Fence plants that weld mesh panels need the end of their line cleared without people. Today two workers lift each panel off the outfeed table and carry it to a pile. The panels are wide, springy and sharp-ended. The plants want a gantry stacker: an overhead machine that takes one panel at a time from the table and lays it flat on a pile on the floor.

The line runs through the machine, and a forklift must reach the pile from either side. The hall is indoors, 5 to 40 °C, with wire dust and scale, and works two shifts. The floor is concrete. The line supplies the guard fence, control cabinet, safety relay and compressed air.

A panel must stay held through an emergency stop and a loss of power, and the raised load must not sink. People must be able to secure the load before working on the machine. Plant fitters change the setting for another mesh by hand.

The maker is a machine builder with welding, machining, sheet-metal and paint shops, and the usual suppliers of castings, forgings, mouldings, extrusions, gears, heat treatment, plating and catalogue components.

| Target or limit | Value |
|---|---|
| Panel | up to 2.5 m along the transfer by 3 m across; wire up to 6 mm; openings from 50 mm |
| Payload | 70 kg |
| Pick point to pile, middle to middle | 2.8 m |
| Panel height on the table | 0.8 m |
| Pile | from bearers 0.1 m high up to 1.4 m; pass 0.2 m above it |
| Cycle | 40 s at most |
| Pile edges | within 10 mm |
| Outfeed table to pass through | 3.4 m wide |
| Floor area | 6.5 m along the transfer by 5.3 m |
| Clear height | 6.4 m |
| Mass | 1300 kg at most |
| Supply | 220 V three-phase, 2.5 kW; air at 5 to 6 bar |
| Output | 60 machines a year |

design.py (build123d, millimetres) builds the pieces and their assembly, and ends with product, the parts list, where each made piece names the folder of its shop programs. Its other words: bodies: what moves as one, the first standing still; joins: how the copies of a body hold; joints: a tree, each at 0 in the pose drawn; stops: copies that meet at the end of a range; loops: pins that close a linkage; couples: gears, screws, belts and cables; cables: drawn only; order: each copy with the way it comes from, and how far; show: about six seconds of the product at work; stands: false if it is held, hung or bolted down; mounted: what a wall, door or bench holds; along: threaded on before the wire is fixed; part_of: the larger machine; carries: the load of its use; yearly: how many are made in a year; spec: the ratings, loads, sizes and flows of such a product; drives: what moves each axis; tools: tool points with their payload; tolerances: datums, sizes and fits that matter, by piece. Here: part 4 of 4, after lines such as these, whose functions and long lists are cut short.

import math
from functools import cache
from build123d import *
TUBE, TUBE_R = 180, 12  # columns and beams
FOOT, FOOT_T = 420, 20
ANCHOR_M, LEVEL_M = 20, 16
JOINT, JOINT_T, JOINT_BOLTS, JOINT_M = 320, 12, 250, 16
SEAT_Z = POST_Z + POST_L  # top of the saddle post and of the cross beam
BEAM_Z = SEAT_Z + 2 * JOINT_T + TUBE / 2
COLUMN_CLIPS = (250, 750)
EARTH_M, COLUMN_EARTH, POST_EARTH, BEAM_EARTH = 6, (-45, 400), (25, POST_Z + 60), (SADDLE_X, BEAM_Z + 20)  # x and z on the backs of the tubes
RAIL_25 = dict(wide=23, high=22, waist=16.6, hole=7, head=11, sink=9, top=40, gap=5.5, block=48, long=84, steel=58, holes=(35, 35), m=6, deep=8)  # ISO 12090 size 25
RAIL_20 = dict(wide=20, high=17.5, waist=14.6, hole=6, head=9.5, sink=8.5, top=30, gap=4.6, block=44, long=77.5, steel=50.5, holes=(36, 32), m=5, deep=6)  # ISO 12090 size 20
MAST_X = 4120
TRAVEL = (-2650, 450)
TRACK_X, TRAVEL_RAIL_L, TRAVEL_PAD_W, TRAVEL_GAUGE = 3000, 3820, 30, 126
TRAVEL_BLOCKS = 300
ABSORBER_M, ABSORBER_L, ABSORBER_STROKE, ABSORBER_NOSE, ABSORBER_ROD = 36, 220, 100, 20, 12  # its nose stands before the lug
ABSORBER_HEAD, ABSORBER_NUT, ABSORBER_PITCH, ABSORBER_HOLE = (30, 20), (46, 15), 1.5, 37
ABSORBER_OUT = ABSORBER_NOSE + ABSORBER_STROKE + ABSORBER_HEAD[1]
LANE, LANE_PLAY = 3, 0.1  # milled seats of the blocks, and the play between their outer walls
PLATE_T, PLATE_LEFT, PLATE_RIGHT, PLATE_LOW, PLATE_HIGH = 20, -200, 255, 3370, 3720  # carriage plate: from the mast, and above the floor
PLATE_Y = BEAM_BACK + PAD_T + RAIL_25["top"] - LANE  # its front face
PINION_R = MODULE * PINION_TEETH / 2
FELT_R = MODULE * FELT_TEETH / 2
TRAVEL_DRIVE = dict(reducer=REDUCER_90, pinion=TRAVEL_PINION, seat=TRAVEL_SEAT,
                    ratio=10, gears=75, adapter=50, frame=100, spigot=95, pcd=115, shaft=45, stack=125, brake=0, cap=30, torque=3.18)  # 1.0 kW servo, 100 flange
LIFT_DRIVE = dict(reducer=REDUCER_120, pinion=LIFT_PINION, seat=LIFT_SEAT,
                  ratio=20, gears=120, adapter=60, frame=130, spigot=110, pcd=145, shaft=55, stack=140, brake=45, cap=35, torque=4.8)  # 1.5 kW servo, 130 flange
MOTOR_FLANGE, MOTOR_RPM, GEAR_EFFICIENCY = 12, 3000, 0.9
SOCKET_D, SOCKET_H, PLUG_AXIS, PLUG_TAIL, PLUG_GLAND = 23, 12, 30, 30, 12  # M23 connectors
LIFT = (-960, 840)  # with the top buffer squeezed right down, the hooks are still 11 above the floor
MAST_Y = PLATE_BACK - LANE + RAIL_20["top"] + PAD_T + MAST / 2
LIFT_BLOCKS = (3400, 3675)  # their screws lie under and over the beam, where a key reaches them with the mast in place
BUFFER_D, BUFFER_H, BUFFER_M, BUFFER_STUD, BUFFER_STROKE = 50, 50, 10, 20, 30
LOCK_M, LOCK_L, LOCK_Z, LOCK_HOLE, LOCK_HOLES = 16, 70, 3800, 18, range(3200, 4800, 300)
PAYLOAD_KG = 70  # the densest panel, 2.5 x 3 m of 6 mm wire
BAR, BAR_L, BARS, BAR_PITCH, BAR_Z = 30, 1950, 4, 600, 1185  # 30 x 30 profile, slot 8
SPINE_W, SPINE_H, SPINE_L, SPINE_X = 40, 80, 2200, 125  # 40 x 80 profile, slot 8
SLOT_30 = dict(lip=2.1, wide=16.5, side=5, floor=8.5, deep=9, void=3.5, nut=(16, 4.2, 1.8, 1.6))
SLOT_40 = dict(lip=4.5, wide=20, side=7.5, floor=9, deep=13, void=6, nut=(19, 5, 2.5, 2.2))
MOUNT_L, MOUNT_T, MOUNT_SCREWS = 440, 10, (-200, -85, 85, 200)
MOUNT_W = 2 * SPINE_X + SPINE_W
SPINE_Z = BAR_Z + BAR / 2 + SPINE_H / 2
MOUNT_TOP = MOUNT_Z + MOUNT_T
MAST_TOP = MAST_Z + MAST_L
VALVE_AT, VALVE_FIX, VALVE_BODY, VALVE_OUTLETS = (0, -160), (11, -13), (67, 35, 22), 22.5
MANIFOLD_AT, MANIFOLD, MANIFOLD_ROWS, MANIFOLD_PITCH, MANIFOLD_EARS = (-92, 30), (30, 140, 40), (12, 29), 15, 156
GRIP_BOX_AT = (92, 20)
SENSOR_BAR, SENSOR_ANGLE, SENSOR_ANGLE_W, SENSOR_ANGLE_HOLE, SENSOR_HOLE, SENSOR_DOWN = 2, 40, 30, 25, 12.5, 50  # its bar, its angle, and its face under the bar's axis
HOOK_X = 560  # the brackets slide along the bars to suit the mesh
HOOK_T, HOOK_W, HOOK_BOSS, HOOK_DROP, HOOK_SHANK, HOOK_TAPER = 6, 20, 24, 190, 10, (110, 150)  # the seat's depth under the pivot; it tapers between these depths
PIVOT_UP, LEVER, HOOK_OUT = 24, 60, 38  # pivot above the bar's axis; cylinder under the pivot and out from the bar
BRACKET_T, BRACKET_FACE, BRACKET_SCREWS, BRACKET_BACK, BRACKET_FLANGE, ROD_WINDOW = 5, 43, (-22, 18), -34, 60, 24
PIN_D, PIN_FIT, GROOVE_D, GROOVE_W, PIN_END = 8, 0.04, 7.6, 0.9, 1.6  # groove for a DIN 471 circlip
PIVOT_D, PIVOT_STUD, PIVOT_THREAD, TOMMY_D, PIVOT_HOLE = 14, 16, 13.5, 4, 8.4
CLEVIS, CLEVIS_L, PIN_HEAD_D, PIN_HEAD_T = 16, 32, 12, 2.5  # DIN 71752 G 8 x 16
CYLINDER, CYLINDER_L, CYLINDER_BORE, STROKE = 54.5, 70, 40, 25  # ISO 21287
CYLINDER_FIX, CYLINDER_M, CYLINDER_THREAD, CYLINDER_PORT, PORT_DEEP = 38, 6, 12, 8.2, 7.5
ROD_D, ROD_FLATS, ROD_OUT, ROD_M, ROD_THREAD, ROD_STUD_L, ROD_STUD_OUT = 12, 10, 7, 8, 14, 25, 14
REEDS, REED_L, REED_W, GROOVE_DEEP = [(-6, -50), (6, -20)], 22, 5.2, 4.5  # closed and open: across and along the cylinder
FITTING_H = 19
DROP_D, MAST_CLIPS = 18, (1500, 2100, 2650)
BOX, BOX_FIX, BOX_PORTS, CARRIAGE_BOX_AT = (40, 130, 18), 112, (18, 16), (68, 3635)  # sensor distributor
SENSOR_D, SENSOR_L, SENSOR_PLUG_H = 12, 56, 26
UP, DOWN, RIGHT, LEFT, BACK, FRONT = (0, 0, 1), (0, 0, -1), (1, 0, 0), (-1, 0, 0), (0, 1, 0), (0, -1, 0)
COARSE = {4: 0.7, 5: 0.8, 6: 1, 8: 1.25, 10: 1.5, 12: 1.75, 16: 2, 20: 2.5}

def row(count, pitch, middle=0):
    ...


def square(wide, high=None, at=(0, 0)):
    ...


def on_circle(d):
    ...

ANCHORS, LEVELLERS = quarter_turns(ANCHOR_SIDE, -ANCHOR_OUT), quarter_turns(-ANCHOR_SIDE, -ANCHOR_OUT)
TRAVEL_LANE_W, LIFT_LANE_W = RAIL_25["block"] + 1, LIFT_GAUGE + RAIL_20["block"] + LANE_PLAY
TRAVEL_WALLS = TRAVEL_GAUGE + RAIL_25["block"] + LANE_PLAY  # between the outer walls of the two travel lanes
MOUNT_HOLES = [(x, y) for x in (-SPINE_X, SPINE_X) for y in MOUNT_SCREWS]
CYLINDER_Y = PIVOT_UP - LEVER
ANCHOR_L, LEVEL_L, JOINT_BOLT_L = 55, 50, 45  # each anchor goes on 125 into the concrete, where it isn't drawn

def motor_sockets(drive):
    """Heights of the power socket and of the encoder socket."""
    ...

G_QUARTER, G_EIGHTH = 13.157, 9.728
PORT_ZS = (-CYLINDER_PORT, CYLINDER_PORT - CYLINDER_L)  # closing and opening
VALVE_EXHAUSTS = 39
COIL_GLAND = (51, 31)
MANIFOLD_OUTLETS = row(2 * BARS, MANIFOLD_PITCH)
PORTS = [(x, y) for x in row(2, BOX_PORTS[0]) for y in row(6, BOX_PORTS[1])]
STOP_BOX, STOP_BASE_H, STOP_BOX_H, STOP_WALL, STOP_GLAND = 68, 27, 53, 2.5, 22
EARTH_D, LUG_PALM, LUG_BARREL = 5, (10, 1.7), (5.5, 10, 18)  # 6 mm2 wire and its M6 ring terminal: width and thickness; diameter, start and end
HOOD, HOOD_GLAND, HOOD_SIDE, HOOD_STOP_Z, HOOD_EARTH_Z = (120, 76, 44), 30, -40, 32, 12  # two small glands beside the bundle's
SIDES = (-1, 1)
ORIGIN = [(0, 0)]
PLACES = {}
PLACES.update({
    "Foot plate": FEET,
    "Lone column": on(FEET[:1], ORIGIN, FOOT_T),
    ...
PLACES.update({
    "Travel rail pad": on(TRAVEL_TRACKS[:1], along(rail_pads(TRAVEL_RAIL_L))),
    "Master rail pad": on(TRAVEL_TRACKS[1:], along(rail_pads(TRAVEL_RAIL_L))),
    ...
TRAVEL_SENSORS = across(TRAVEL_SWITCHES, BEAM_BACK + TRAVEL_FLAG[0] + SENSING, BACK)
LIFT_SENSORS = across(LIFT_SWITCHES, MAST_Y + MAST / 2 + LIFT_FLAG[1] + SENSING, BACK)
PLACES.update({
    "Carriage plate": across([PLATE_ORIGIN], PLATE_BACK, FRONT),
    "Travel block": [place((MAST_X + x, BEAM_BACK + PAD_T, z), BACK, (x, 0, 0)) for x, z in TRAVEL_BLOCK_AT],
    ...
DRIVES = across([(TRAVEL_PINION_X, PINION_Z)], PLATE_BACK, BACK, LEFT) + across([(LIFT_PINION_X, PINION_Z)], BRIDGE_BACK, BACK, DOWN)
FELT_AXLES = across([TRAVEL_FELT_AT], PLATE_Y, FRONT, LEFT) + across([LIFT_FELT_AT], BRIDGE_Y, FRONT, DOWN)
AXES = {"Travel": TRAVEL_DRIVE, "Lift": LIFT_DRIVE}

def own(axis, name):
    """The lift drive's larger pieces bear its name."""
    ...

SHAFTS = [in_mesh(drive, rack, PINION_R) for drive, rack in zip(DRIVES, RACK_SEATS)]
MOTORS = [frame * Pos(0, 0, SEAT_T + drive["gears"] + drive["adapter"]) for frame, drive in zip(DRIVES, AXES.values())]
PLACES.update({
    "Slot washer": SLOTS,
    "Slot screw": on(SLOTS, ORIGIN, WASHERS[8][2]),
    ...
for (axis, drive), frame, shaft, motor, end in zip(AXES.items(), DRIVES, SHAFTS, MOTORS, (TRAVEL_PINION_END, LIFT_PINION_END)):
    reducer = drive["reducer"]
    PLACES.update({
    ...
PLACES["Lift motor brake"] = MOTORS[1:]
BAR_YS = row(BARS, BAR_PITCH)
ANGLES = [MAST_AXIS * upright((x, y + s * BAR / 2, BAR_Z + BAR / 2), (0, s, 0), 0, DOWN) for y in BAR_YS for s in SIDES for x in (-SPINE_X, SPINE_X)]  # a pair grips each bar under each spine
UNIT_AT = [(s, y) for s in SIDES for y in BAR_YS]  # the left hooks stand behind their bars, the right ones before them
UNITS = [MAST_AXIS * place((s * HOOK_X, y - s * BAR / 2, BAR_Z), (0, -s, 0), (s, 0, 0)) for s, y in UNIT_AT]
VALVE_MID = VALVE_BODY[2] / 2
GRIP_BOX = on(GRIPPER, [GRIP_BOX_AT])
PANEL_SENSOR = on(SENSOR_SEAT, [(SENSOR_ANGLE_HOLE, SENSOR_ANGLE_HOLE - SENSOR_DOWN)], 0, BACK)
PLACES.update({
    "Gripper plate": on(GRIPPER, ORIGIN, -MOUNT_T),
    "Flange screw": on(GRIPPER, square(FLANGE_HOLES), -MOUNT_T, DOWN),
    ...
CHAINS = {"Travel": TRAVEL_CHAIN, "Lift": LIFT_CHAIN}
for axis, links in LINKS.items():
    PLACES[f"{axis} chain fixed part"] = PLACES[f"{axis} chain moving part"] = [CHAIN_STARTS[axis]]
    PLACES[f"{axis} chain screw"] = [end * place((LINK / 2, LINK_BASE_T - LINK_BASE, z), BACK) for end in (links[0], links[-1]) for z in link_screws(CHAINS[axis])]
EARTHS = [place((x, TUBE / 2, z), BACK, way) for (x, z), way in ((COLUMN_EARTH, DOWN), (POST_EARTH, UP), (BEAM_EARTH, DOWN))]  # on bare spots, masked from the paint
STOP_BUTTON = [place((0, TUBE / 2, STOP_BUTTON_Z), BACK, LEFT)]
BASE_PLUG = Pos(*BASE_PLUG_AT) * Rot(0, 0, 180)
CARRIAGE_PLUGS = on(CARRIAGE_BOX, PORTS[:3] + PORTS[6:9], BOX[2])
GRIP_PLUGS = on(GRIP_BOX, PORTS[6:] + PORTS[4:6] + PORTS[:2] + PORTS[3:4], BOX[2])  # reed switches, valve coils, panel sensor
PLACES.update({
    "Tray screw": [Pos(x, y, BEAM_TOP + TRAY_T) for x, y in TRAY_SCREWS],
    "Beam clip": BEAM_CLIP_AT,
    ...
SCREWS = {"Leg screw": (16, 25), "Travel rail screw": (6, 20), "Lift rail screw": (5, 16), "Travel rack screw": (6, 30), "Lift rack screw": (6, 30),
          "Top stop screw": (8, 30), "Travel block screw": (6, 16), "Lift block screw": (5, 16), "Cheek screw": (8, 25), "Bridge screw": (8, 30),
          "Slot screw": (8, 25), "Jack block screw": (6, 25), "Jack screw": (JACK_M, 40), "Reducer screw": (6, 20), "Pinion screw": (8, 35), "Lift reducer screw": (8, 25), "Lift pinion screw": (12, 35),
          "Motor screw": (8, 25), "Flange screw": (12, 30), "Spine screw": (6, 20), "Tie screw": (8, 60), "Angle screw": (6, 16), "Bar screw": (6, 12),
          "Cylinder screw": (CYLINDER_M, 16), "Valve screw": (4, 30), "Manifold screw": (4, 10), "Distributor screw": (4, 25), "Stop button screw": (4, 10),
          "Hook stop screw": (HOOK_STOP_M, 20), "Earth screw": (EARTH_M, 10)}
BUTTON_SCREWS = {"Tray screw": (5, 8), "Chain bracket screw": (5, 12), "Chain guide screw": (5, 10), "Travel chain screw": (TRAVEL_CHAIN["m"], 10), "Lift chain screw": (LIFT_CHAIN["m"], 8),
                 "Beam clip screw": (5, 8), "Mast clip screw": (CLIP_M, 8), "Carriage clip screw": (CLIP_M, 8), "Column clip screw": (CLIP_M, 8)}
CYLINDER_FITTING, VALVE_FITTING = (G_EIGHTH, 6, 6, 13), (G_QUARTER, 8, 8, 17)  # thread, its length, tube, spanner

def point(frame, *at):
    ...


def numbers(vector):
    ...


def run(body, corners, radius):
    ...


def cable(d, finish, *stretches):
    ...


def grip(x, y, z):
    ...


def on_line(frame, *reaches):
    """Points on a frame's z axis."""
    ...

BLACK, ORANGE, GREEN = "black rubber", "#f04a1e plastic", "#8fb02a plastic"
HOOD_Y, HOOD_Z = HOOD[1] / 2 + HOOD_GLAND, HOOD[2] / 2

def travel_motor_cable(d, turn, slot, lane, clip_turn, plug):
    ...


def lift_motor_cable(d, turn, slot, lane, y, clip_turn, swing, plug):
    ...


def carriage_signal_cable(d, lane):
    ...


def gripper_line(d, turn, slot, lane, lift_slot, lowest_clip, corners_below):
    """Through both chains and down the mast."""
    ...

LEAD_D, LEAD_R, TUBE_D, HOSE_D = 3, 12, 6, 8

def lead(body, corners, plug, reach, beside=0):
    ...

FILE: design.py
def switch_lead(sensor, plug, reach):
    start = point(sensor, 0, 0, SENSOR_L)
    return lead("carriage", [start, (start.X, point(plug, 0, 0, SENSOR_PLUG_H + reach).Y, start.Z)], plug, reach)


def along_spine(lane, y, z, plug, beside=0):
    """From a bar up beside the right spine, and along that to the distributor."""
    x, high = SPINE_X + SPINE_W / 2 + 6 + 8 * lane + beside, SPINE_Z + 10 + beside
    return [grip(x, y, z), grip(x, y, high), grip(x, math.copysign(150, y), high), (MAST_X + x, plug.position.Y + beside, MOUNT_TOP + 70 + beside)]


def reed_lead(k, end):
    """Round the cylinder into the bar's top slot. Both leads of a cylinder lie side by side and end in one plug."""
    (s, y), reed, plug = UNIT_AT[k], PLACES["Reed switch"][2 * k + end], GRIP_PLUGS[(0, 2, 6, 4, 1, 3, 7, 5)[k]]
    beside = -SIDES[end] * LEAD_D / 2
    slot, high = BAR_Z + BAR / 2 - 5 + beside, BAR_Z + BAR + 8 + beside
    tail = [point(reed, REED_L / 2, 0, 7.5), point(reed, CYLINDER_L + REEDS[end][1] + 18 + 2 * beside, 0, 7.5)]
    out = abs(tail[1].X - MAST_X)
    corners = tail + [(tail[1].X, tail[1].Y, high), grip(s * out, y + beside, high), grip(s * out, y + beside, slot)]
    return lead("mast", corners + along_spine(2 * (abs(y) < BAR_PITCH) + (s > 0), y + beside, slot, plug, beside), plug, 26 + beside, beside)


def panel_sensor_lead():
    y, z, plug = BAR_YS[SENSOR_BAR] + BAR / 3, BAR_Z + BAR / 2 + LEAD_D / 2 + 0.5, GRIP_PLUGS[10]
    tail = on_line(PANEL_SENSOR[0], SENSOR_L, SENSOR_L + 30)
    return lead("mast", tail + [grip(HOOK_X - 40, y, z)] + along_spine(4, y, z, plug), plug, 36)


def coil_lead(k):
    coil, plug, s = PLACES["Valve coil"][k], GRIP_PLUGS[8 + k], SIDES[k]
    out = point(coil, COIL_GLAND[0] + 22, COIL_GLAND[1], 0)
    return lead("mast", [point(coil, COIL_GLAND[0] - 8, COIL_GLAND[1], 0), out, (out.X, out.Y, MOUNT_TOP + 64)] + ([grip(GRIP_BOX_AT[0] - 10, -90, MOUNT_TOP + 70)] if s < 0 else []), plug, 26)


WIND, WIND_STEP, WINDS = 26, 24, 3  # the tubes wind round the bars: from the bar's axis, advance in a quarter turn, turns


def hook_tube(k, port):
    """From the manifold along the left spine, then wound round the bar to one port of a cylinder."""
    s, y = UNIT_AT[k]
    out = math.copysign(1, y)
    lane = (0 if abs(y) > BAR_PITCH else 2) + (s < 0)
    outlet = MANIFOLD_AT[1] + MANIFOLD_OUTLETS[lane if y < 0 else -1 - lane]
    x, z, mouth = -MOUNT_W / 2 - 11 - 7 * lane, SPINE_Z + 7 * port, MOUNT_TOP + MANIFOLD_ROWS[port]
    near = y - out * (WIND + 7 * (1 - port))
    corners = [grip(MANIFOLD_AT[0] - 4, outlet, mouth), grip(x, outlet, mouth), grip(x, outlet + out * 110, z), grip(x, near, z)]
    start = -x + 8 * port
    if s > 0:
        corners += [grip(x, near, BAR_Z - BAR / 2), grip(MOUNT_W / 2, near, BAR_Z - BAR / 2)]
        start = MOUNT_W / 2 + 25 + 8 * port
    turn = [(-out, -1), (out, -1), (out, 1), (-out, 1)] * WINDS
    corners += [grip(s * (start + WIND_STEP * (n + 1)), y + dy * WIND, BAR_Z + dz * WIND) for n, (dy, dz) in enumerate(turn)]
    fitting = PLACES["Cylinder fitting"][2 * k + port]
    over = on_line(fitting, FITTING_H + 42 + 7 * port, FITTING_H - 14)
    return cable(TUBE_D, ORANGE, run("mast", corners + [grip(s * (HOOK_X - 35), y - s * 12, over[0].Z)] + over, 35))


def valve_hose(port):
    start = on_line(PLACES["Valve fitting"][1 + port], FITTING_H - 14, FITTING_H + 27 + 15 * port)
    inlet = grip(MANIFOLD_AT[0], MANIFOLD_AT[1] - MANIFOLD[1] / 2 + 15, MOUNT_TOP + MANIFOLD_ROWS[port])
    return cable(HOSE_D, BLACK, run("mast", start + [(inlet.X, start[1].Y, inlet.Z), inlet], 27))


def into_hood(z, beside, floor):
    return [point(BASE_PLUG, HOOD_SIDE - beside, HOOD_Y + 400, floor), point(BASE_PLUG, HOOD_SIDE, HOOD_Y + 80, z), point(BASE_PLUG, HOOD_SIDE, HOOD_Y - HOOD_GLAND, z)]


def from_lug(lug_at, reach):
    d, _, end = LUG_BARREL
    return [point(lug_at, end + x, 0, d / 2 + 0.1) for x in (0, reach)]


STOP_GLAND_Y = -STOP_BOX / 2 - STOP_GLAND
GRIP_GLAND = [point(GRIP_BOX[0], 0, BOX[1] / 2 + reach, BOX[2] / 2) for reach in (100, 2)]
AIR_INLET = on_line(PLACES["Valve fitting"][0], FITTING_H + 90, FITTING_H - 14)
CABLES = [
    lift_motor_cable(6, 180, 30, 47, 85, 180, -262, PLACES["Motor plug"][3]),  # lift encoder
    lift_motor_cable(10, None, 20, 57, 100, 0, -240, PLACES["Motor plug"][2]),  # lift motor and brake
    carriage_signal_cable(7, 68),
    travel_motor_cable(6, 240, 0, 77, 245, PLACES["Motor plug"][1]),  # travel encoder
    travel_motor_cable(8, 300, -10, 86, 0, PLACES["Motor plug"][0]),  # travel motor
    gripper_line(8, 60, -20, 95, -9, MAST_CLIPS[0], [grip(80, 190, MOUNT_TOP + 110)] + GRIP_GLAND),  # gripper signals
    gripper_line(HOSE_D, 0, -30, 104, 9, MAST_CLIPS[1], [grip(150, -290, MOUNT_TOP + 130)] + AIR_INLET),  # air
    cable(7, BLACK, run("frame", [point(STOP_BUTTON[0], 0, STOP_GLAND_Y + 20, STOP_BASE_H / 2), (2, TUBE / 2 + STOP_BASE_H / 2, 100), (0, FOOT / 2 + 90, 4), (-600, 420, 4),
                                  *into_hood(HOOD_STOP_Z, 30, 4)], 150)),  # stop button
    cable(EARTH_D, GREEN, run("frame", from_lug(EARTHS[0], 60) + [(-4, TUBE / 2 + 7, COLUMN_CLIPS[0] + 35), (-4, TUBE / 2 + 7, 80), (-20, FOOT / 2 + 60, 3), (-600, 380, 3),
                                       *into_hood(HOOD_EARTH_Z, 0, 3)], 60)),  # earth
    cable(EARTH_D, GREEN, run("frame", from_lug(EARTHS[1], 40) + [(x, JOINT / 2 + 30, SEAT_Z + JOINT_T + z) for x, z in ((POST_EARTH[0], -35), (BEAM_EARTH[0], 35))] + from_lug(EARTHS[2], 30)[::-1], 20)),  # earth strap
    *[switch_lead(sensor, plug, reach) for sensor, plug, reach in zip(TRAVEL_SENSORS + LIFT_SENSORS, CARRIAGE_PLUGS, (30, 36, 42, 18, 22, 26))],
    *[reed_lead(k, end) for k in range(len(UNITS)) for end in range(2)],
    *[coil_lead(k) for k in range(2)],
    panel_sensor_lead(),
    *[valve_hose(port) for port in range(2)],
    *[hook_tube(k, port) for k in range(len(UNITS)) for port in range(2)],
]


# ================================================================ bodies, joints and the order of assembly
def every(*names):
    return [f"{name}-{k + 1}" for name in names for k in range(len(PLACES[name]))]


def some(name, start, stop=None):
    """Copies of a piece, counted from 0 as in a slice; without a stop, the one copy."""
    return every(name)[start:start + 1 if stop is None else stop]


def half(k, *names):
    """The first or the second half of the copies: the travel axis has the first drive, and the left hooks come first."""
    return [copy for name in names for copy in some(name, k * len(PLACES[name]) // 2, (k + 1) * len(PLACES[name]) // 2)]


def of_axis(axis, unit, *parts):
    return every(*[f"{axis} {unit} {part}" for part in parts if f"{axis} {unit} {part}" in PLACES])


HOOKS = range(1, len(UNITS) + 1)
ANGLE_COUNT, SPINE_SCREW_COUNT = len(ANGLES), len(MOUNT_HOLES)
MOTOR_PARTS, REDUCER_PARTS = ("case", "stator", "bearing", "brake", "encoder", "cover"), ("housing", "bearing")
TRAVEL_RACK_COPIES, LIFT_RACK_COPIES = (half(k, "Rack", "Short rack") for k in range(2))
TRAVEL_RACK_PADS, LIFT_RACK_PADS = (every(f"{axis} rack pad", f"Short {axis.lower()} rack pad") for axis in AXES)
PINION_PARTS = ("Pinion", "Key", "Pinion cap", "Pinion screw")
BODIES = {
    "frame": every("Lone column"),
    "carriage": every("Carriage plate", "Travel block", "Travel block screw", "Lift block", "Lift block screw", "Cheek", "Cheek screw", "Cheek dowel", "Bridge", "Bridge screw",
                      "Striker", "Lock bolt", "Lock nut", "Chain guide", "Chain guide screw", "Carriage clip", "Carriage clip screw", "Lift reducer plate", "Lift reducer screw",
                      "Chain bracket", "Chain bracket screw", "Axis switch", "Reducer plate", "Slot washer", "Slot screw", "Jack block", "Jack block screw", "Jack screw", "Jack nut",
                      "Reducer screw", "Felt axle", "Motor screw", "Motor plug")
    + [copy for axis in AXES for copy in of_axis(axis, "motor", *MOTOR_PARTS) + of_axis(axis, "reducer", *REDUCER_PARTS)]
    + every("Travel chain moving part", "Lift chain fixed part") + half(1, "Travel chain screw") + half(0, "Lift chain screw", "Distributor", "Distributor screw")
    + some("Switch nut", 0, len(CARRIAGE_PLUGS)) + some("Sensor plug", 0, len(CARRIAGE_PLUGS)),
    "mast": every("Mast", "Tool flange", "Flange dowel", "Buffer", "Mast cap", "Top stop", "Top stop screw", "Mast lug", "Lift rail pad", "Lift rail", "Lift rail screw", "Lift flag",
                  "Lift rack screw", "Lift rack dowel", "Mast clip", "Mast clip screw", "Gripper plate", "Flange screw", "Spine", "Spine screw", "Spine nut", "Tie", "Tie washer", "Tie screw", "Bar", "Bar angle",
                  "Angle screw", "Bar screw", "Bar nut", "Hook bracket", "Pivot pin", "Pivot nut", "Cylinder body", "Reed switch", "Cylinder screw", "Cylinder fitting",
                  "Valve body", "Valve coil", "Valve screw", "Valve fitting", "Silencer", "Manifold", "Manifold screw", "Panel sensor",
                  "Hook stop screw", "Hook stop washer", "Hook stop nut", "Sensor angle", "Spine cap")
    + LIFT_RACK_PADS + LIFT_RACK_COPIES + half(0, "Circlip") + every("Lift chain moving part") + half(1, "Lift chain screw", "Distributor", "Distributor screw")
    + every("Switch nut")[len(CARRIAGE_PLUGS):] + every("Sensor plug")[len(CARRIAGE_PLUGS):],
    **{f"hook {n}": [f"Hook-{n}", f"Bush-{n}"] for n in HOOKS},
    **{f"rod {n}": [f"Cylinder rod-{n}", f"Rod stud-{n}", f"Rod nut-{n}", f"Clevis-{n}", f"Clevis pin-{n}", f"Circlip-{len(UNITS) + n}"] for n in HOOKS},
}
JOINTS = [{"name": "travel", "type": "slide", "on": "frame", "moves": "carriage", "at": [MAST_X, PLATE_Y, BEAM_Z], "axis": RIGHT, "range": TRAVEL},
          {"name": "lift", "type": "slide", "on": "carriage", "moves": "mast", "at": [MAST_X, MAST_Y, BEAM_Z], "axis": UP, "range": LIFT}]
COUPLES, MOTOR_DRIVES = [], []
for k, (axis, drive) in enumerate(AXES.items()):
    name, turn = axis.lower(), (BACK, FRONT)[k]
    BODIES[f"{name} pinion"] = every(*[own(axis, part) for part in PINION_PARTS]) + of_axis(axis, "reducer", "output")
    BODIES[f"{name} rotor"] = of_axis(axis, "motor", "rotor") + of_axis(axis, "reducer", "input")
    BODIES[f"{name} felt"] = half(k, "Felt gear")
    for part, frame in (("pinion", DRIVES[k]), ("rotor", MOTORS[k]), ("felt", FELT_AXLES[k])):
        JOINTS.append({"name": f"{name} {part}", "type": "hinge", "on": "carriage", "moves": f"{name} {part}", "at": numbers(frame.position), "axis": turn})
    rack = (TRAVEL_RACK_COPIES[0], LIFT_RACK_COPIES[1])[k]
    COUPLES += [{"follows": f"{name} pinion", "drive": name, "ratio": math.degrees(1 / PINION_R), "between": every(own(axis, "Pinion")) + [rack]},
                {"follows": f"{name} felt", "drive": name, "ratio": math.degrees(1 / FELT_R), "between": [f"Felt gear-{k + 1}", rack]},
                {"follows": f"{name} rotor", "drive": f"{name} pinion", "ratio": drive["ratio"], "between": of_axis(axis, "reducer", "input", "output"), "unit": True}]
    force = round(drive["torque"] * drive["ratio"] * GEAR_EFFICIENCY / PINION_R * 1000, -1)
    MOTOR_DRIVES.append({"joint": name, "by": of_axis(axis, "motor", "stator", "rotor"), "rated": force, "peak": 2.8 * force,
                         "speed": round(MOTOR_RPM / 60 / drive["ratio"] * 2 * math.pi * PINION_R, -1), "brake": bool(drive["brake"])})

SWING = math.degrees(math.atan(STROKE / LEVER))
for n, (s, _), unit in zip(HOOKS, UNIT_AT, UNITS):
    JOINTS += [{"name": f"rod {n}", "type": "slide", "on": "mast", "moves": f"rod {n}", "at": numbers(point(unit, BRACKET_FACE, CYLINDER_Y, HOOK_OUT)), "axis": [-s, 0, 0], "range": [0, STROKE]},
               {"name": f"hook {n}", "type": "hinge", "on": "mast", "moves": f"hook {n}", "at": numbers(point(unit, 0, PIVOT_UP, HOOK_OUT)), "axis": [0, s, 0], "range": [0, SWING]}]


def welds(onto, *copies):
    return [[onto, copy, "weld"] for copy in copies]


JOINS = [
    *[join for k, column in enumerate(every("Lone column", "Portal leg")) for join in welds(column, *some("Gusset", 4 * k, 4 * k + 4)) + welds(f"Foot plate-{k + 1}", column, *some("Gusset", 4 * k, 4 * k + 4))],
    *[join for k in range(2) for join in welds(f"Portal leg-{k + 1}", f"Leg cap-{k + 1}", *some("Gusset", 12 + k)) + welds(f"Leg cap-{k + 1}", *some("Gusset", 12 + k))],
    *welds("Head block-1", *every("Lone column", "Head cap", "Saddle post")),
    *welds("Saddle post-1", "Joint plate-1", *every("Saddle wedge"), *some("Rib", 0, 4)),
    *welds("Joint plate-1", *every("Saddle wedge"), *some("Rib", 0, 4)),
    *welds("Saddle web-1", *every("Saddle wedge")),
    *welds("Cross beam-1", "Joint plate-2"),
    *welds("Main beam-1", *half(1, "Joint plate"), *some("Rib", 4, 12), *every("Beam cap", "Travel rail pad", "Master rail pad", "Stop lug", "Travel flag"), *TRAVEL_RACK_PADS),
    *[join for master, pad in zip(every("Master rail pad")[::-1], TRAVEL_RACK_PADS) for join in welds(master, pad)],
    *welds("Bridge-1", *every("Striker")),
    *welds("Joint plate-3", *some("Rib", 4, 6), *some("Rib", 8, 10)),
    *welds("Joint plate-4", *some("Rib", 6, 8), *some("Rib", 10, 12)),
    *welds("Mast-1", *every("Tool flange", "Mast cap", "Mast lug", "Lift rail pad", "Lift flag"), *LIFT_RACK_PADS),
    *[[f"Bush-{n}", f"Hook-{n}", "press"] for n in HOOKS],
    *[[dowel, (TRAVEL_RACK_PADS + LIFT_RACK_PADS)[k // 2], "press"] for k, dowel in enumerate(every("Travel rack dowel", "Lift rack dowel"))],
    *[[dowel, "Tool flange-1", "press"] for dowel in every("Flange dowel")],
    *[[cap, spine, "press"] for cap, spine in zip(every("Spine cap"), 2 * every("Spine"))],
    *[[dowel, cheek, "press"] for dowel, cheek in zip(every("Cheek dowel"), 2 * every("Cheek"))],
]


def put(copies, way=None, travel=100):
    return {"put": copies} if way is None else {"put": copies, "from": list(way), "travel": travel}


def steer(copies, *moves):
    return {"put": copies, "path": [list(move) for move in moves]}


def aside(group, steps, way=None, travel=100):
    return [{"group": group, "steps": steps}, put([f"@{group}"], way, travel)]


def in_turn(copies, way, travel):
    """Of copies that lie end to end, every other one goes on first, then those between."""
    return [put(copies[k::2], way, travel) for k in range(2)]


def footed(k, column):
    four = lambda name: some(name, 4 * k, 4 * k + 4)
    return [put(some("Foot plate", k)), put([column], UP), put(four("Gusset"), UP, 200), put(four("Levelling nut"), UP), put(four("Levelling screw"), UP)]


def round_feet(name):
    """Down from above, each from its own side of the column; the rear leg stands turned round."""
    return [steer(some(name, k) + some(name, 4 + k) + some(name, 8 + (k + 2) % 4), (0, 0, 80), (x, y, 0)) for k, (x, y) in enumerate(ANCHORS)]


def portal_leg(k):
    return aside(f"leg {k + 1}", [*footed(k + 1, f"Portal leg-{k + 1}"), put(some("Leg cap", k), UP), put(some("Gusset", 12 + k), DOWN, 200)], UP)


def gearing(k, axis, away):
    """The reducer with its pinion keyed on, on its plate with the jack; the unit goes on from behind and is screwed down."""
    key_way, (gear, key, cap, screw) = numbers(point(SHAFTS[k], 1, 0, 0) - SHAFTS[k].position), (every(own(axis, part)) for part in PINION_PARTS)
    return aside(f"{axis.lower()} gearing", [
        put(every(own(axis, "Reducer plate"))),
        *aside(f"jack {k + 1}", [put(half(k, "Jack block")), put(half(k, "Jack screw"), away, 45), put(half(k, "Jack nut"), numbers(-Vector(away)), 30)], away, 30),
        *aside(f"{axis.lower()} reducer", [put(of_axis(axis, "reducer", *REDUCER_PARTS, "output", "input")), put(key, key_way, 20), put(gear, FRONT, 60), put(cap, FRONT, 30), put(screw, FRONT, 50)], BACK),
        put(every(own(axis, "Reducer screw")), FRONT)], BACK, 200) + [put(half(k, "Slot washer"), BACK, 20), put(half(k, "Slot screw"), BACK, 30), put(half(k, "Jack block screw"), BACK, 40)]


def absorber(k, inward):
    return [put(some("Absorber body", k) + some("Absorber plunger", k), inward, ABSORBER_L), put(some("Absorber nut", k), inward, ABSORBER_OUT + 10),
            put(some("Absorber nut", 2 + k), numbers(-Vector(inward)), ABSORBER_L)]


def motor_unit(k, axis, sockets):
    return [put(of_axis(axis, "motor", *MOTOR_PARTS, "rotor"), BACK), put(half(k, "Motor screw"), BACK, 260), put(half(k, "Motor plug"), sockets, 40)]


HOOK_FITTING = 55  # a hook goes on its pivot swung so far open, clear of the shelf, and is then turned into the slot


def hook_unit(n):
    s = UNIT_AT[n][0]
    face, behind, outboard, inboard = (0, -s, 0), (0, s, 0), (s, 0, 0), (-s, 0, 0)
    one = lambda *names: [copy for name in names for copy in some(name, n)]
    return aside(f"hook unit {n + 1}", [
        put(one("Hook bracket")), put(one("Pivot pin"), face, 30), put(one("Pivot nut"), behind, 20),
        {"group": f"bushed hook {n + 1}", "steps": [put(one("Hook")), put(one("Bush"), behind, 20)]},
        {**put([f"@bushed hook {n + 1}"], face, 40), "turn": {"at": numbers(point(UNITS[n], 0, PIVOT_UP, HOOK_OUT)), "axis": list(behind), "angle": HOOK_FITTING}},
        put(one("Circlip"), face, 10),
        *aside(f"cylinder {n + 1}", [put(one("Cylinder body", "Cylinder rod")), put(some("Reed switch", 2 * n, 2 * n + 2), outboard, CYLINDER_L),
                                     put(one("Rod stud"), inboard, 30), put(one("Rod nut"), inboard, 30), put(one("Clevis"), inboard, 30),
                                     put(some("Cylinder fitting", 2 * n, 2 * n + 2), UP, 20)], outboard, 70),
        put(some("Cylinder screw", 4 * n, 4 * n + 4), inboard, 80), put(one("Clevis pin"), face, 30), steer(some("Circlip", len(UNITS) + n), (0, 4 * s, 0), (-80 * s, 0, 0)),
        put(one("Hook stop washer"), UP, 20), put(one("Hook stop screw"), UP, 30), put(some("Hook stop washer", len(UNITS) + n), DOWN, 20), put(one("Hook stop nut"), DOWN, 20)], face, 60)


def bar_fastenings():
    """Hammer nuts slide in from the profiles' ends; the angles go on from both sides of each bar."""
    steps = [put(some("Bar nut", k, ANGLE_COUNT)[::2], (s, 0, 0), BAR_L / 2) for k, s in enumerate(SIDES)]
    for k, s in enumerate(SIDES):
        steps += [put([copy for n, copy in enumerate(some(name, 0, ANGLE_COUNT)) if n // 2 % 2 == k], (0, s, 0), 50) for name in ("Bar angle", "Bar screw")]
    return steps + [put(every("Angle screw"), DOWN, 40)]


ORDER = [
    *aside("lone column", [
        *footed(0, "Lone column-1"), put(every("Head block"), UP), put(half(0, "Head cap"), FRONT), put(half(1, "Head cap"), BACK), put(every("Saddle post"), UP),
        put(some("Joint plate", 0), UP), put(every("Saddle wedge"), RIGHT, 200), put(every("Saddle web"), (1, 0, -1)), put(some("Rib", 0, 2), FRONT), put(some("Rib", 2, 4), BACK)]),
    *portal_leg(0), *portal_leg(1),
    *[step for name in ("Anchor", "Anchor washer", "Anchor nut") for step in round_feet(name)],
    *aside("cross beam", [put(every("Cross beam")), put(some("Joint plate", 1), UP)], UP), put(every("Leg screw"), UP, 250),
    *aside("main beam", [
        put(every("Main beam")), put(half(0, "Beam cap"), LEFT), put(half(1, "Beam cap"), RIGHT), put(half(1, "Joint plate"), DOWN), put(some("Rib", 4, 8), FRONT), put(some("Rib", 8, 12), BACK),
        put(every("Travel rail pad", "Master rail pad"), BACK), *in_turn(TRAVEL_RACK_PADS, UP, 100), put(every("Stop lug", "Travel flag"), BACK), put(every("Travel rail"), BACK), put(every("Travel rail screw"), BACK),
        *in_turn(TRAVEL_RACK_COPIES, BACK, 100), put(every("Travel rack screw", "Travel rack dowel"), BACK), *absorber(0, RIGHT), *absorber(1, LEFT),
        *in_turn(every("Chain tray"), UP, 100), put(every("Tray screw"), UP)], UP),
    put(every("Joint bolt"), UP), *[steer(every(name)[k::2], (0, 0, -40), (0, s * JOINT, 0)) for name in ("Joint washer", "Joint nut") for k, s in enumerate(SIDES)],
    steer(every("Travel block"), (TRACK_X - TRAVEL_RAIL_L / 2 - MAST_X - TRAVEL_BLOCKS / 2 - 60, 0, 0), (0, 200, 0)),
    *aside("carriage plate", [
        put(every("Carriage plate")), put(half(0, "Cheek"), BACK),
        *aside("right cheek", [put(half(1, "Cheek")), put(every("Chain guide"), LEFT, 30), put(every("Chain guide screw"), LEFT, 30)], BACK), put(every("Cheek screw"), FRONT),
        put(half(0, "Cheek dowel"), FRONT), put(half(0, "Felt gear", "Felt axle"), FRONT), put(half(0, "Axis switch"), BACK), put(some("Switch nut", 0, 3), BACK),
        put(every("Chain bracket"), FRONT), put(every("Chain bracket screw"), FRONT)], BACK, 400),
    put(every("Travel block screw"), BACK, 200), *gearing(0, "Travel", DOWN),
    # The mast comes from behind with its blocks on its rails, and hangs from a crane by the eye in its top stop until the lock bolt holds it.
    *aside("mast", [
        put(every("Mast")), put(every("Tool flange"), DOWN), put(every("Mast cap"), UP), put(every("Lift rail pad"), FRONT), *in_turn(LIFT_RACK_PADS, LEFT, 100),
        put(every("Mast lug", "Lift flag"), BACK), put(every("Flange dowel"), DOWN, 30), put(every("Lift rail"), FRONT), put(every("Lift rail screw"), FRONT), *in_turn(LIFT_RACK_COPIES, BACK, 100),
        put(every("Lift rack screw", "Lift rack dowel"), BACK), put(half(0, "Buffer"), UP, 30), put(every("Mast clip"), RIGHT), put(every("Mast clip screw"), RIGHT),
        put(every("Lift block"), UP, MAST_TOP - LIFT_BLOCKS[0] + 80),
        *aside("top stop", [put(every("Top stop")), put(half(1, "Buffer"), DOWN, 30)], UP), put(every("Top stop screw"), UP)], BACK, 500),
    put(every("Lift block screw"), FRONT, 30),
    *aside("bridge", [
        put(every("Bridge")), put(half(0, "Striker"), DOWN), put(half(1, "Striker"), UP),
        put(half(1, "Felt gear", "Felt axle"), FRONT), put(half(1, "Axis switch") + half(0, "Distributor"), BACK), put(some("Switch nut", 3, 6), BACK),
        put(half(0, "Distributor screw") + some("Sensor plug", 0, len(CARRIAGE_PLUGS)), BACK), put(every("Lock nut"), BACK), put(every("Lock bolt"), BACK), *gearing(1, "Lift", RIGHT)], BACK, 200),
    put(every("Bridge screw"), BACK, 200), put(half(1, "Cheek dowel"), BACK, 200), *motor_unit(0, "Travel", UP), *motor_unit(1, "Lift", LEFT),
    *aside("gripper", [
        put(every("Spine")), *[put(every("Spine nut")[k:SPINE_SCREW_COUNT:len(MOUNT_SCREWS)], FRONT, SPINE_L) for k in range(len(MOUNT_SCREWS))][::-1],
        *[put(some("Spine nut", SPINE_SCREW_COUNT + k, SPINE_SCREW_COUNT + k + 2), FRONT, SPINE_L) for k in range(0, ANGLE_COUNT, 2)][::-1],
        put(every("Tie"), UP), *[put(half(k, name), (s, 0, 0)) for k, s in enumerate(SIDES) for name in ("Tie washer", "Tie screw")],
        *[put(half(k, "Spine cap"), (0, s, 0), 30) for k, s in enumerate(SIDES)], put(every("Gripper plate"), UP), put(every("Spine screw"), UP),
        put(every("Bar"), DOWN), *bar_fastenings(),
        *[put(some("Bar nut", ANGLE_COUNT + 2 * k * BARS, ANGLE_COUNT + 2 * (k + 1) * BARS), (s, 0, 0), BAR_L / 2) for k, s in enumerate(SIDES)],
        put(every("Bar nut")[-1:], RIGHT, BAR_L / 2), put(every("Sensor angle"), BACK, 50), put(every("Bar screw")[-1:], BACK, 50),
        put(every("Panel sensor"), UP), put(every("Switch nut")[-2:-1], UP, 50), put(every("Switch nut")[-1:], DOWN, 50),
        *[step for n in range(len(UNITS)) for step in hook_unit(n)],
        *[put(some("Bar screw", ANGLE_COUNT + 2 * k * BARS, ANGLE_COUNT + 2 * (k + 1) * BARS), (0, -s, 0), 80) for k, s in enumerate(SIDES)],
        *aside("valve", [put(every("Valve body", "Valve coil")), put(some("Valve fitting", 0) + every("Silencer"), FRONT, 30), put(some("Valve fitting", 1, 3), BACK, 30)], UP),
        put(every("Manifold") + half(1, "Distributor"), UP),
        put(every("Valve screw", "Manifold screw") + half(1, "Distributor screw") + every("Sensor plug")[len(CARRIAGE_PLUGS):], UP)], DOWN, 200),
    put(every("Flange screw"), DOWN, 150),
    *[{"put": every(f"{axis} chain fixed part", f"{axis} chain moving part"), "in_place": "opened"} for axis in AXES], put(every("Beam clip", "Carriage clip"), UP),
    put(half(0, "Travel chain screw") + every("Beam clip screw", "Carriage clip screw"), UP), steer(half(1, "Travel chain screw"), (0, 0, -60), (0, -200, 0)),
    steer(half(0, "Lift chain screw"), (-30, 0, 0), (0, 0, 900)), steer(half(1, "Lift chain screw"), (18, 0, 0), (0, 0, 1500)),
    put(every("Earth lug", "Column clip"), BACK), put(every("Earth washer", "Column clip screw"), BACK), put(every("Earth screw"), BACK),
    put(every("Stop button base"), BACK), put(every("Stop button screw"), BACK), put(every("Stop button lid", "Stop button head"), BACK), put(every("Base plug"), UP),
]


# ================================================================ the working cycle
def hooks(stroke):
    return {"move": {f"rod {n}": stroke for n in HOOKS}, "seconds": 0.3}


TABLE, PILE_X, PILE = -230, -2300, -750  # down to the outfeed table, along to the pile and down to 20 above it
SHOW = [hooks(STROKE), {"move": {"lift": TABLE}, "seconds": 0.4}, hooks(0), {"move": {"lift": 0}, "seconds": 0.4}, {"move": {"travel": PILE_X}, "seconds": 1.5},
        {"move": {"lift": PILE}, "seconds": 0.9}, hooks(STROKE), {"move": {"lift": 0}, "seconds": 0.9}, {"move": {"travel": 0}, "seconds": 1.4}, hooks(0)]

# ================================================================ the product
STEEL, HOOK_STEEL, PROFILE, FREE_CUTTING = "mild steel S235", "structural steel S355", "aluminium 6063-T6", "free-cutting steel 11SMnPb30"
BLUE, ZINC, BRIGHT = "#24468e paint", "zinc steel", "steel"


def made(material, finish, *names):
    return {name: {"folder": name.lower().replace(" ", "_"), "material": material, "finish": finish} for name in names}


def bought(what, material, finish, grams, *threads):
    return {"bought": what, "material": material, "finish": finish, "grams": grams, **({"threads": list(threads)} if threads else {})}


def thread(male, d, start, way, long, pitch=None):
    return {"male": male, "d": d, "pitch": pitch or COARSE[d], "from": numbers(Vector(start)), "to": numbers(Vector(start) + Vector(way) * long)}


def tapped(d, points, z, way, long):
    return [thread(False, d, (x, y, z), way, long) for x, y in points]


def block_threads(size):
    return tapped(size["m"], square(*size["holes"]), size["top"], DOWN, size["deep"])


def socket_thread(drive, k):
    return thread(True, SOCKET_D, (0, drive["frame"] / 2 + 2, motor_sockets(drive)[k]), BACK, SOCKET_H - 2, 1)


def drive_pieces(axis, drive, motor, motor_grams, reducer_grams):
    size, top = drive["reducer"], drive["gears"] + drive["adapter"]
    reducer = f"planetary reducer, size {size['size']}, {drive['ratio']}:1, for a {drive['frame']} flange"
    case, stator, rotor = motor_grams
    housing, output, bearing = reducer_grams
    return {
        f"{axis} reducer housing": bought(reducer, "aluminium", "#3a3c40 paint", housing, *tapped(size["m"], on_circle(size["pcd"]), 0, UP, size["thread"]), *tapped(8, on_circle(drive["pcd"]), top, DOWN, 16)),
        f"{axis} reducer bearing": bought(reducer, "steel", BRIGHT, bearing),
        f"{axis} reducer output": bought(reducer, "steel", BRIGHT, output, *tapped(size["end_m"], ORIGIN, -size["shoulder"] - size["shaft_l"], UP, size["end_thread"])),
        f"{axis} reducer input": bought(reducer, "steel", BRIGHT, 420),
        f"{axis} motor case": bought(motor, "aluminium", "black paint", case, socket_thread(drive, 0)),
        f"{axis} motor stator": bought(motor, "steel", "copper", stator),
        f"{axis} motor rotor": bought(motor, "steel", BRIGHT, rotor),
        f"{axis} motor bearing": bought(motor, "steel", BRIGHT, 130),
        f"{axis} motor encoder": bought(motor, "ABS", "green plastic", 50),
        f"{axis} motor cover": bought(motor, "aluminium", "black paint", 160, socket_thread(drive, 1)),
    }


LIFT_MOTOR = "AC servo motor 220 V 1.5 kW 3000 rpm, 130 flange, with 24 V 10 Nm brake and absolute encoder"
AIR_CYLINDER = "compact air cylinder ISO 21287 40 x 25, double acting, inside thread M8, with two 24 V reed switches"
ABSORBER = "hydraulic shock absorber M36 x 1.5, 100 stroke, 500 J"
SOLENOID_VALVE = "5/2 air valve G1/4, double solenoid 24 V 3 W"
STOP_STATION = "emergency stop station, 2 NC, 24 V"
PIECES = {
    **made(STEEL, BLUE, "Foot plate", "Lone column", "Portal leg", "Gusset", "Head block", "Head cap", "Saddle post", "Saddle wedge", "Saddle web", "Joint plate", "Rib", "Leg cap",
           "Cross beam", "Main beam", "Beam cap", "Travel rail pad", "Master rail pad", "Travel rack pad", "Short travel rack pad", "Stop lug", "Travel flag", "Chain tray",
           "Mast", "Tool flange", "Mast cap", "Top stop", "Mast lug", "Lift rail pad", "Lift rack pad", "Short lift rack pad", "Lift flag"),
    **made(STEEL, ZINC, "Carriage plate", "Cheek", "Bridge", "Striker", "Reducer plate", "Lift reducer plate", "Jack block", "Chain bracket", "Chain guide", "Hook bracket"),
    **made(HOOK_STEEL, ZINC, "Hook"),
    **made(STEEL, "black paint", "Gripper plate"),
    **made("case-hardening steel 16MnCr5", BRIGHT, "Pinion", "Lift pinion"),
    **made(FREE_CUTTING, ZINC, "Pinion cap", "Lift pinion cap", "Pivot pin", "Clevis pin"),
    **made(PROFILE, "aluminium", "Spine", "Tie", "Bar", "Bar angle", "Sensor angle"),
    **{name: {"bought": f"ISO4762 M{m}x{long}"} for name, (m, long) in SCREWS.items()},
    **{name: {"bought": f"ISO7380 M{m}x{long}"} for name, (m, long) in BUTTON_SCREWS.items()},
    "Anchor": {**bought("concrete anchor stud M20", "steel", ZINC, 135, thread(True, ANCHOR_M, (0, 0, ANCHOR_L), DOWN, ANCHOR_L)), "hosted": True},
    "Anchor washer": {"bought": "ISO7089 M20"}, "Anchor nut": {"bought": "ISO4032 M20"},
    "Levelling screw": {"bought": f"ISO4017 M16x{LEVEL_L}"}, "Levelling nut": {"bought": "ISO4032 M16"},
    "Joint bolt": {"bought": f"ISO4017 M16x{JOINT_BOLT_L}"}, "Joint washer": {"bought": "ISO7089 M16"}, "Joint nut": {"bought": "ISO4032 M16"},
    "Jack nut": {"bought": "ISO4032 M6"}, "Lock bolt": {"bought": f"ISO4017 M16x{LOCK_L}"}, "Lock nut": {"bought": "ISO4032 M16"}, "Rod stud": {"bought": f"ISO4026 M8x{ROD_STUD_L}"},
    "Slot washer": {"bought": "ISO7089 M8"}, "Pivot nut": {"bought": "ISO7040 M8"}, "Rod nut": {"bought": "ISO4035 M8"}, "Switch nut": {"bought": "ISO4035 M12x1"},
    "Hook stop washer": {"bought": "ISO7089 M6"}, "Hook stop nut": {"bought": "ISO7040 M6"}, "Earth washer": {"bought": "ISO7089 M6"},
    "Tie washer": bought("large or penny washer ISO7093 M8, 24 x 2, zinc steel", "mild steel", ZINC, 6.23),
    **{name: bought("slotted spring pin ISO 8752 6 x 30, heavy duty, 26.04 kN", "spring steel", "oiled spring steel", 3.945) for name in ("Travel rack dowel", "Lift rack dowel", "Cheek dowel")},
    "Earth lug": bought("bare ring terminal 6 mm2, M6", "copper, tinned", "tin", 2.1),
    "Flange dowel": bought("hardened dowel pin 8 m6 x 24, steel, ISO 8734", "hardened steel, 60 HRC", "ground steel", 9.47),
    "Key": bought("parallel key DIN 6885 A 6 x 6 x 28", "steel", BRIGHT, 8),
    "Lift key": bought("parallel key DIN 6885 A 10 x 8 x 40", "steel", BRIGHT, 24),
    "Spine cap": bought("end cap for 40 x 80 profile, slot 8", "PA6", "black plastic", 14),
    "Circlip": {**bought("shaft circlip DIN 471 8 x 0.8, groove 7.6 x 0.9", "spring steel", "blackened spring steel", 0.235), "flexible": True},
    "Bush": bought("sintered bronze flanged bush ISO 2795 8 x 12 x 8", "bronze", "bronze", 5),
    "Bar nut": bought("T-slot nut M6 for 30 profile, slot 8", "steel", ZINC, 4, *tapped(6, ORIGIN, SLOT_30["nut"][3], DOWN, SLOT_30["nut"][3] + SLOT_30["nut"][1])),
    "Spine nut": bought("T-slot nut M6 for 40 profile, slot 8", "steel", ZINC, 5, *tapped(6, ORIGIN, SLOT_40["nut"][3], DOWN, SLOT_40["nut"][3] + SLOT_40["nut"][1])),
    "Buffer": bought("cellular polyurethane buffer 50 x 50 with M10 stud, 30 stroke, 150 J", "polyurethane foam", BLACK, 90, thread(True, BUFFER_M, (0, 0, 0), DOWN, BUFFER_STUD)),
    "Absorber body": bought(ABSORBER, "steel", "blackened steel", 1300, thread(True, ABSORBER_M, (0, 0, ABSORBER_NOSE), DOWN, ABSORBER_L, ABSORBER_PITCH)),
    "Absorber plunger": bought(ABSORBER, "steel", "chrome", 230),
    "Absorber nut": bought("lock nut M36 x 1.5 for a shock absorber", "steel", "blackened steel", 95, thread(False, ABSORBER_M, (0, 0, 0), UP, ABSORBER_NUT[1], ABSORBER_PITCH)),
    "Travel rail": bought("linear guide rail, size 25, 3820 long", "steel", BRIGHT, 12220),
    "Travel block": bought("ball guide block, size 25, accuracy class H, with wipers", "steel", BRIGHT, 510, *block_threads(RAIL_25)),
    "Lift rail": bought("linear guide rail, size 20, 2860 long", "steel", BRIGHT, 6300),
    "Lift block": bought("ball guide block, size 20, accuracy class H, with wipers", "steel", BRIGHT, 300, *block_threads(RAIL_20)),
    "Rack": bought("hardened gear rack, module 2, 24 x 24 x 1005", "steel", "blackened steel", 4000),
    "Short rack": bought("hardened gear rack, module 2, 24 x 24 x 503", "steel", "blackened steel", 2000),
    "Felt gear": bought("felt lubricating pinion, module 2, 17 teeth, on its axle", "felt", "#d8d0b8 felt", 6),
    "Felt axle": bought("felt lubricating pinion, module 2, 17 teeth, on its axle", "steel", BRIGHT, 40, thread(True, 8, (0, 0, 0), DOWN, 12)),
    **drive_pieces("Travel", TRAVEL_DRIVE, "AC servo motor 220 V 1.0 kW 3000 rpm, 100 flange, with absolute encoder", (1400, 1700, 1300), (1600, 1500, 155)),

    **drive_pieces("Lift", LIFT_DRIVE, LIFT_MOTOR, (2800, 3400, 2100), (3800, 3800, 340)),
    "Lift motor brake": bought(LIFT_MOTOR, "steel", "blackened steel", 1200),
    "Motor plug": bought("keyed right-angle servo plug M23, 28 A", "zinc", "dark grey paint", 110, thread(False, SOCKET_D, (0, 0, 2), UP, SOCKET_H - 2, 1)),
    "Cylinder body": bought(AIR_CYLINDER, "aluminium", "aluminium", 391, *tapped(CYLINDER_M, square(CYLINDER_FIX), 0, DOWN, CYLINDER_THREAD),
                            *[thread(False, G_EIGHTH, (0, CYLINDER / 2, z), FRONT, PORT_DEEP, 0.907) for z in PORT_ZS]),
    "Cylinder rod": bought(AIR_CYLINDER, "steel", "chrome", 52, *tapped(ROD_M, ORIGIN, ROD_OUT, DOWN, ROD_THREAD)),
    "Reed switch": bought(AIR_CYLINDER, "PA6", "black plastic", 2),
    "Clevis": bought("rod clevis DIN 71752 G 8 x 16", "steel", ZINC, 37, *tapped(8, ORIGIN, 0, UP, CLEVIS)),
    "Cylinder fitting": bought("push-in fitting G1/8 for 6 mm tube", "brass", "nickel", 13, thread(True, G_EIGHTH, (0, 0, 0), DOWN, CYLINDER_FITTING[1], 0.907)),
    "Valve fitting": bought("push-in fitting G1/4 for 8 mm tube", "brass", "nickel", 22, thread(True, G_QUARTER, (0, 0, 0), DOWN, VALVE_FITTING[1], 1.337)),
    "Silencer": bought("exhaust throttle silencer G1/8", "brass", "brass", 12, thread(True, G_EIGHTH, (0, 0, 0), DOWN, 6, 0.907)),
    "Valve body": bought(SOLENOID_VALVE, "aluminium", "aluminium", 130, thread(False, G_QUARTER, (0, -VALVE_BODY[1] / 2, VALVE_MID), BACK, 10, 1.337),
                         *[thread(False, G_QUARTER, (x, VALVE_BODY[1] / 2, VALVE_MID), FRONT, 10, 1.337) for x in row(2, VALVE_OUTLETS)],
                         *[thread(False, G_EIGHTH, (x, -VALVE_BODY[1] / 2, VALVE_MID), BACK, 10, 0.907) for x in row(2, VALVE_EXHAUSTS)]),
    "Valve coil": bought(SOLENOID_VALVE, "PA6", "black plastic", 90),
    "Manifold": bought("push-in air manifold, two galleries, 8 mm in, 2 x 8 outlets of 6 mm", "PA6", "black plastic", 200),
    "Axis switch": bought("inductive proximity switch M12, 24 V, 4 mm range", "brass", "nickel", 30, thread(True, SENSOR_D, (0, 0, 0), UP, SENSOR_L - 8, 1)),
    "Panel sensor": bought("ultrasonic sensor M12, 24 V, 30 to 400 mm", "brass", "nickel", 30, thread(True, SENSOR_D, (0, 0, 0), UP, SENSOR_L - 8, 1)),
    "Distributor": bought("passive sensor distributor, 12 x M8 with two signals each, 24 V", "PA6", "dark grey plastic", 140, *[thread(False, 8, (x, y, BOX[2]), DOWN, 8, 1) for x, y in PORTS]),
    "Sensor plug": bought("keyed sensor plug M8, 4 poles", "PA6", "black plastic", 4, thread(True, 8, (0, 0, 0), DOWN, 7, 1)),
    **{f"{axis} chain {part} part": bought(f"cable drag chain 25 x {chain['inner']} R75, {chain['links']} links", "PA6", "black plastic", link_grams * links)
       for (axis, chain), link_grams in zip(CHAINS.items(), (38, 31)) for part, links in (("fixed", chain["fixed"]), ("moving", chain["links"] - chain["fixed"]))},
    "Beam clip": bought("cable P-clip 28", "PA6", "black plastic", 3),
    **{f"{name} clip": bought("cable P-clip 18", "PA6", "black plastic", 2) for name in ("Mast", "Carriage", "Column")},
    "Stop button base": bought(STOP_STATION, "PC", "dark grey plastic", 40),
    "Stop button lid": bought(STOP_STATION, "PC", "yellow plastic", 35),
    "Stop button head": bought(STOP_STATION, "PC", "red plastic", 70),
    "Base plug": bought("modular heavy-duty plug with power, signal and air modules, 220 V 25 A", "aluminium", "grey paint", 650),
}
PIECES["Pivot pin"]["threads"] = [thread(True, PIN_D, (0, 0, -PIVOT_STUD), UP, PIVOT_THREAD)]
PIECES["Foot plate"]["threads"] = tapped(LEVEL_M, LEVELLERS, FOOT_T, DOWN, FOOT_T)

product = {
    "name": "Gantry stacker for welded mesh panels",
    "yearly": 60,
    "pieces": PIECES,
    "bodies": BODIES,
    "joins": JOINS,
    "joints": JOINTS,
    "stops": [*[{"joint": "travel", "at": at, "between": ["Carriage plate-1", plunger]} for at, plunger in zip(TRAVEL, every("Absorber plunger"))],
              {"joint": "lift", "at": LIFT[1], "between": ["Buffer-1", "Striker-1"]}, {"joint": "lift", "at": LIFT[0], "between": ["Buffer-2", "Striker-2"]},
              *[{"joint": f"rod {n}", "at": at, "between": [f"Cylinder rod-{n}", f"Cylinder body-{n}"]} for n in HOOKS for at in (0, STROKE)]],
    "loops": [{"type": "slot", "between": [f"hook {n}", f"rod {n}"], "at": numbers(point(unit, 0, CYLINDER_Y, HOOK_OUT)), "axis": BACK, "along": UP} for n, unit in zip(HOOKS, UNITS)],
    "couples": COUPLES,
    "drives": MOTOR_DRIVES + [{"joint": f"rod {n}", "by": [f"Cylinder body-{n}", f"Cylinder rod-{n}"], "rated": 570, "peak": 685, "speed": 100} for n in HOOKS],  # the pull at 5 and 6 bar
    "tools": [{"on": "Gripper plate-1", "at": [MAST_X, MAST_Y, BAR_Z + PIVOT_UP - HOOK_DROP], "payload_kg": PAYLOAD_KG}],
    # Supplies, all from the line's control cabinet through the base plug, which is drawn pulled out and lying on the floor
    #   220 V three-phase, through a 16 A breaker and the safety contactor to the two servo drives; 24 V DC, 5 A, fused at 4 A, for brake, sensors and valve;
    #   air at 5 to 6 bar, from the cabinet's shut-off valve, filter-regulator, check valve and pressure switch.
    # Earth: a 6 mm2 wire to the lone column, a strap from there over the bolted joint to the main beam, and each motor's earth core, which bonds the carriage.
    # Travel motor, 1.0 kW, 5 A rated and 14 A peak: 15 A servo drive, 4 x 1.5 mm2 cable of 8 mm; its encoder: the same drive, shielded cable of 6 mm.
    # Lift motor, 1.5 kW, 7.5 A rated and 21 A peak: 25 A servo drive with braking resistor, 4 x 1.5 + 2 x 0.5 mm2 cable of 10 mm; its encoder: 6 mm cable.
    # Each servo drive watches its motor's current and trips on overload. While the hooks enter or leave a panel, the lift creeps
    #   and its drive trips at 400 N more or less than the mast's weight, which is half of what would bend a bar.
    # Lift brake, 24 V 0.8 A: brake relay on the lift drive's brake output, the 0.5 mm2 pair of the motor cable.
    # Six axis switches, 24 V 10 mA: 3 mm leads to the carriage's distributor, 7 mm cable to PLC inputs.
    # Sixteen reed switches and the panel sensor: 3 mm leads to the gripper's distributor, 8 mm cable of 21 cores to PLC inputs.
    #   The mast leaves the table only with eight hooks closed and a panel seen, and the pile only with eight hooks open.
    # Two valve coils, 24 V 0.13 A: PLC relay outputs, through the same cable and distributor. The valve stays where it is when power fails.
    # Stop button, two channels: 7 mm cable to the safety relay. The drives stop (travel at 5 m/s2, so the panel stays on the hooks);
    #   after 0.6 s the relay drops their contactor and the brake closes. The fence round the work area belongs to the line.
    # Air: 8 mm hose to the valve, two 8 mm hoses to the manifold, sixteen 6 mm tubes to the cylinders.
    # Cable ties hold every line to both end links of its chain and the tubes to the bars; they aren't drawn
    "cables": CABLES,
    "order": ORDER,
    "show": SHOW,
    "tolerances": {"Carriage plate": {"features": [{"at": at, "place": LANE_PLAY / 5} for s in SIDES
                                                   for at in ([0, s * TRAVEL_WALLS / 2, PLATE_T - LANE / 2], [s * LIFT_LANE_W / 2, 0, LANE / 2])]}},
    "carries": [{"on": every("Hook"), "newtons": round(PAYLOAD_KG * 9.81, -1)}],
    "stands": False,
    "mounted": every("Foot plate", "Anchor"),
    "part_of": "concrete floor of a welded mesh panel line",
    "spec": {"grams": 1000000,
             "volts": 220, "watts": 2500,
             "flows": [{"of": "air", "bar": 6, "bore": 4, "in": numbers(grip(MANIFOLD_AT[0], MANIFOLD_AT[1] - MANIFOLD[1] / 2 + 2, MOUNT_TOP + z)),
                        "out": numbers(grip(MANIFOLD_AT[0] - MANIFOLD[0] / 2, MANIFOLD_AT[1] + MANIFOLD_OUTLETS[-1], MOUNT_TOP + z))} for z in MANIFOLD_ROWS]},
}
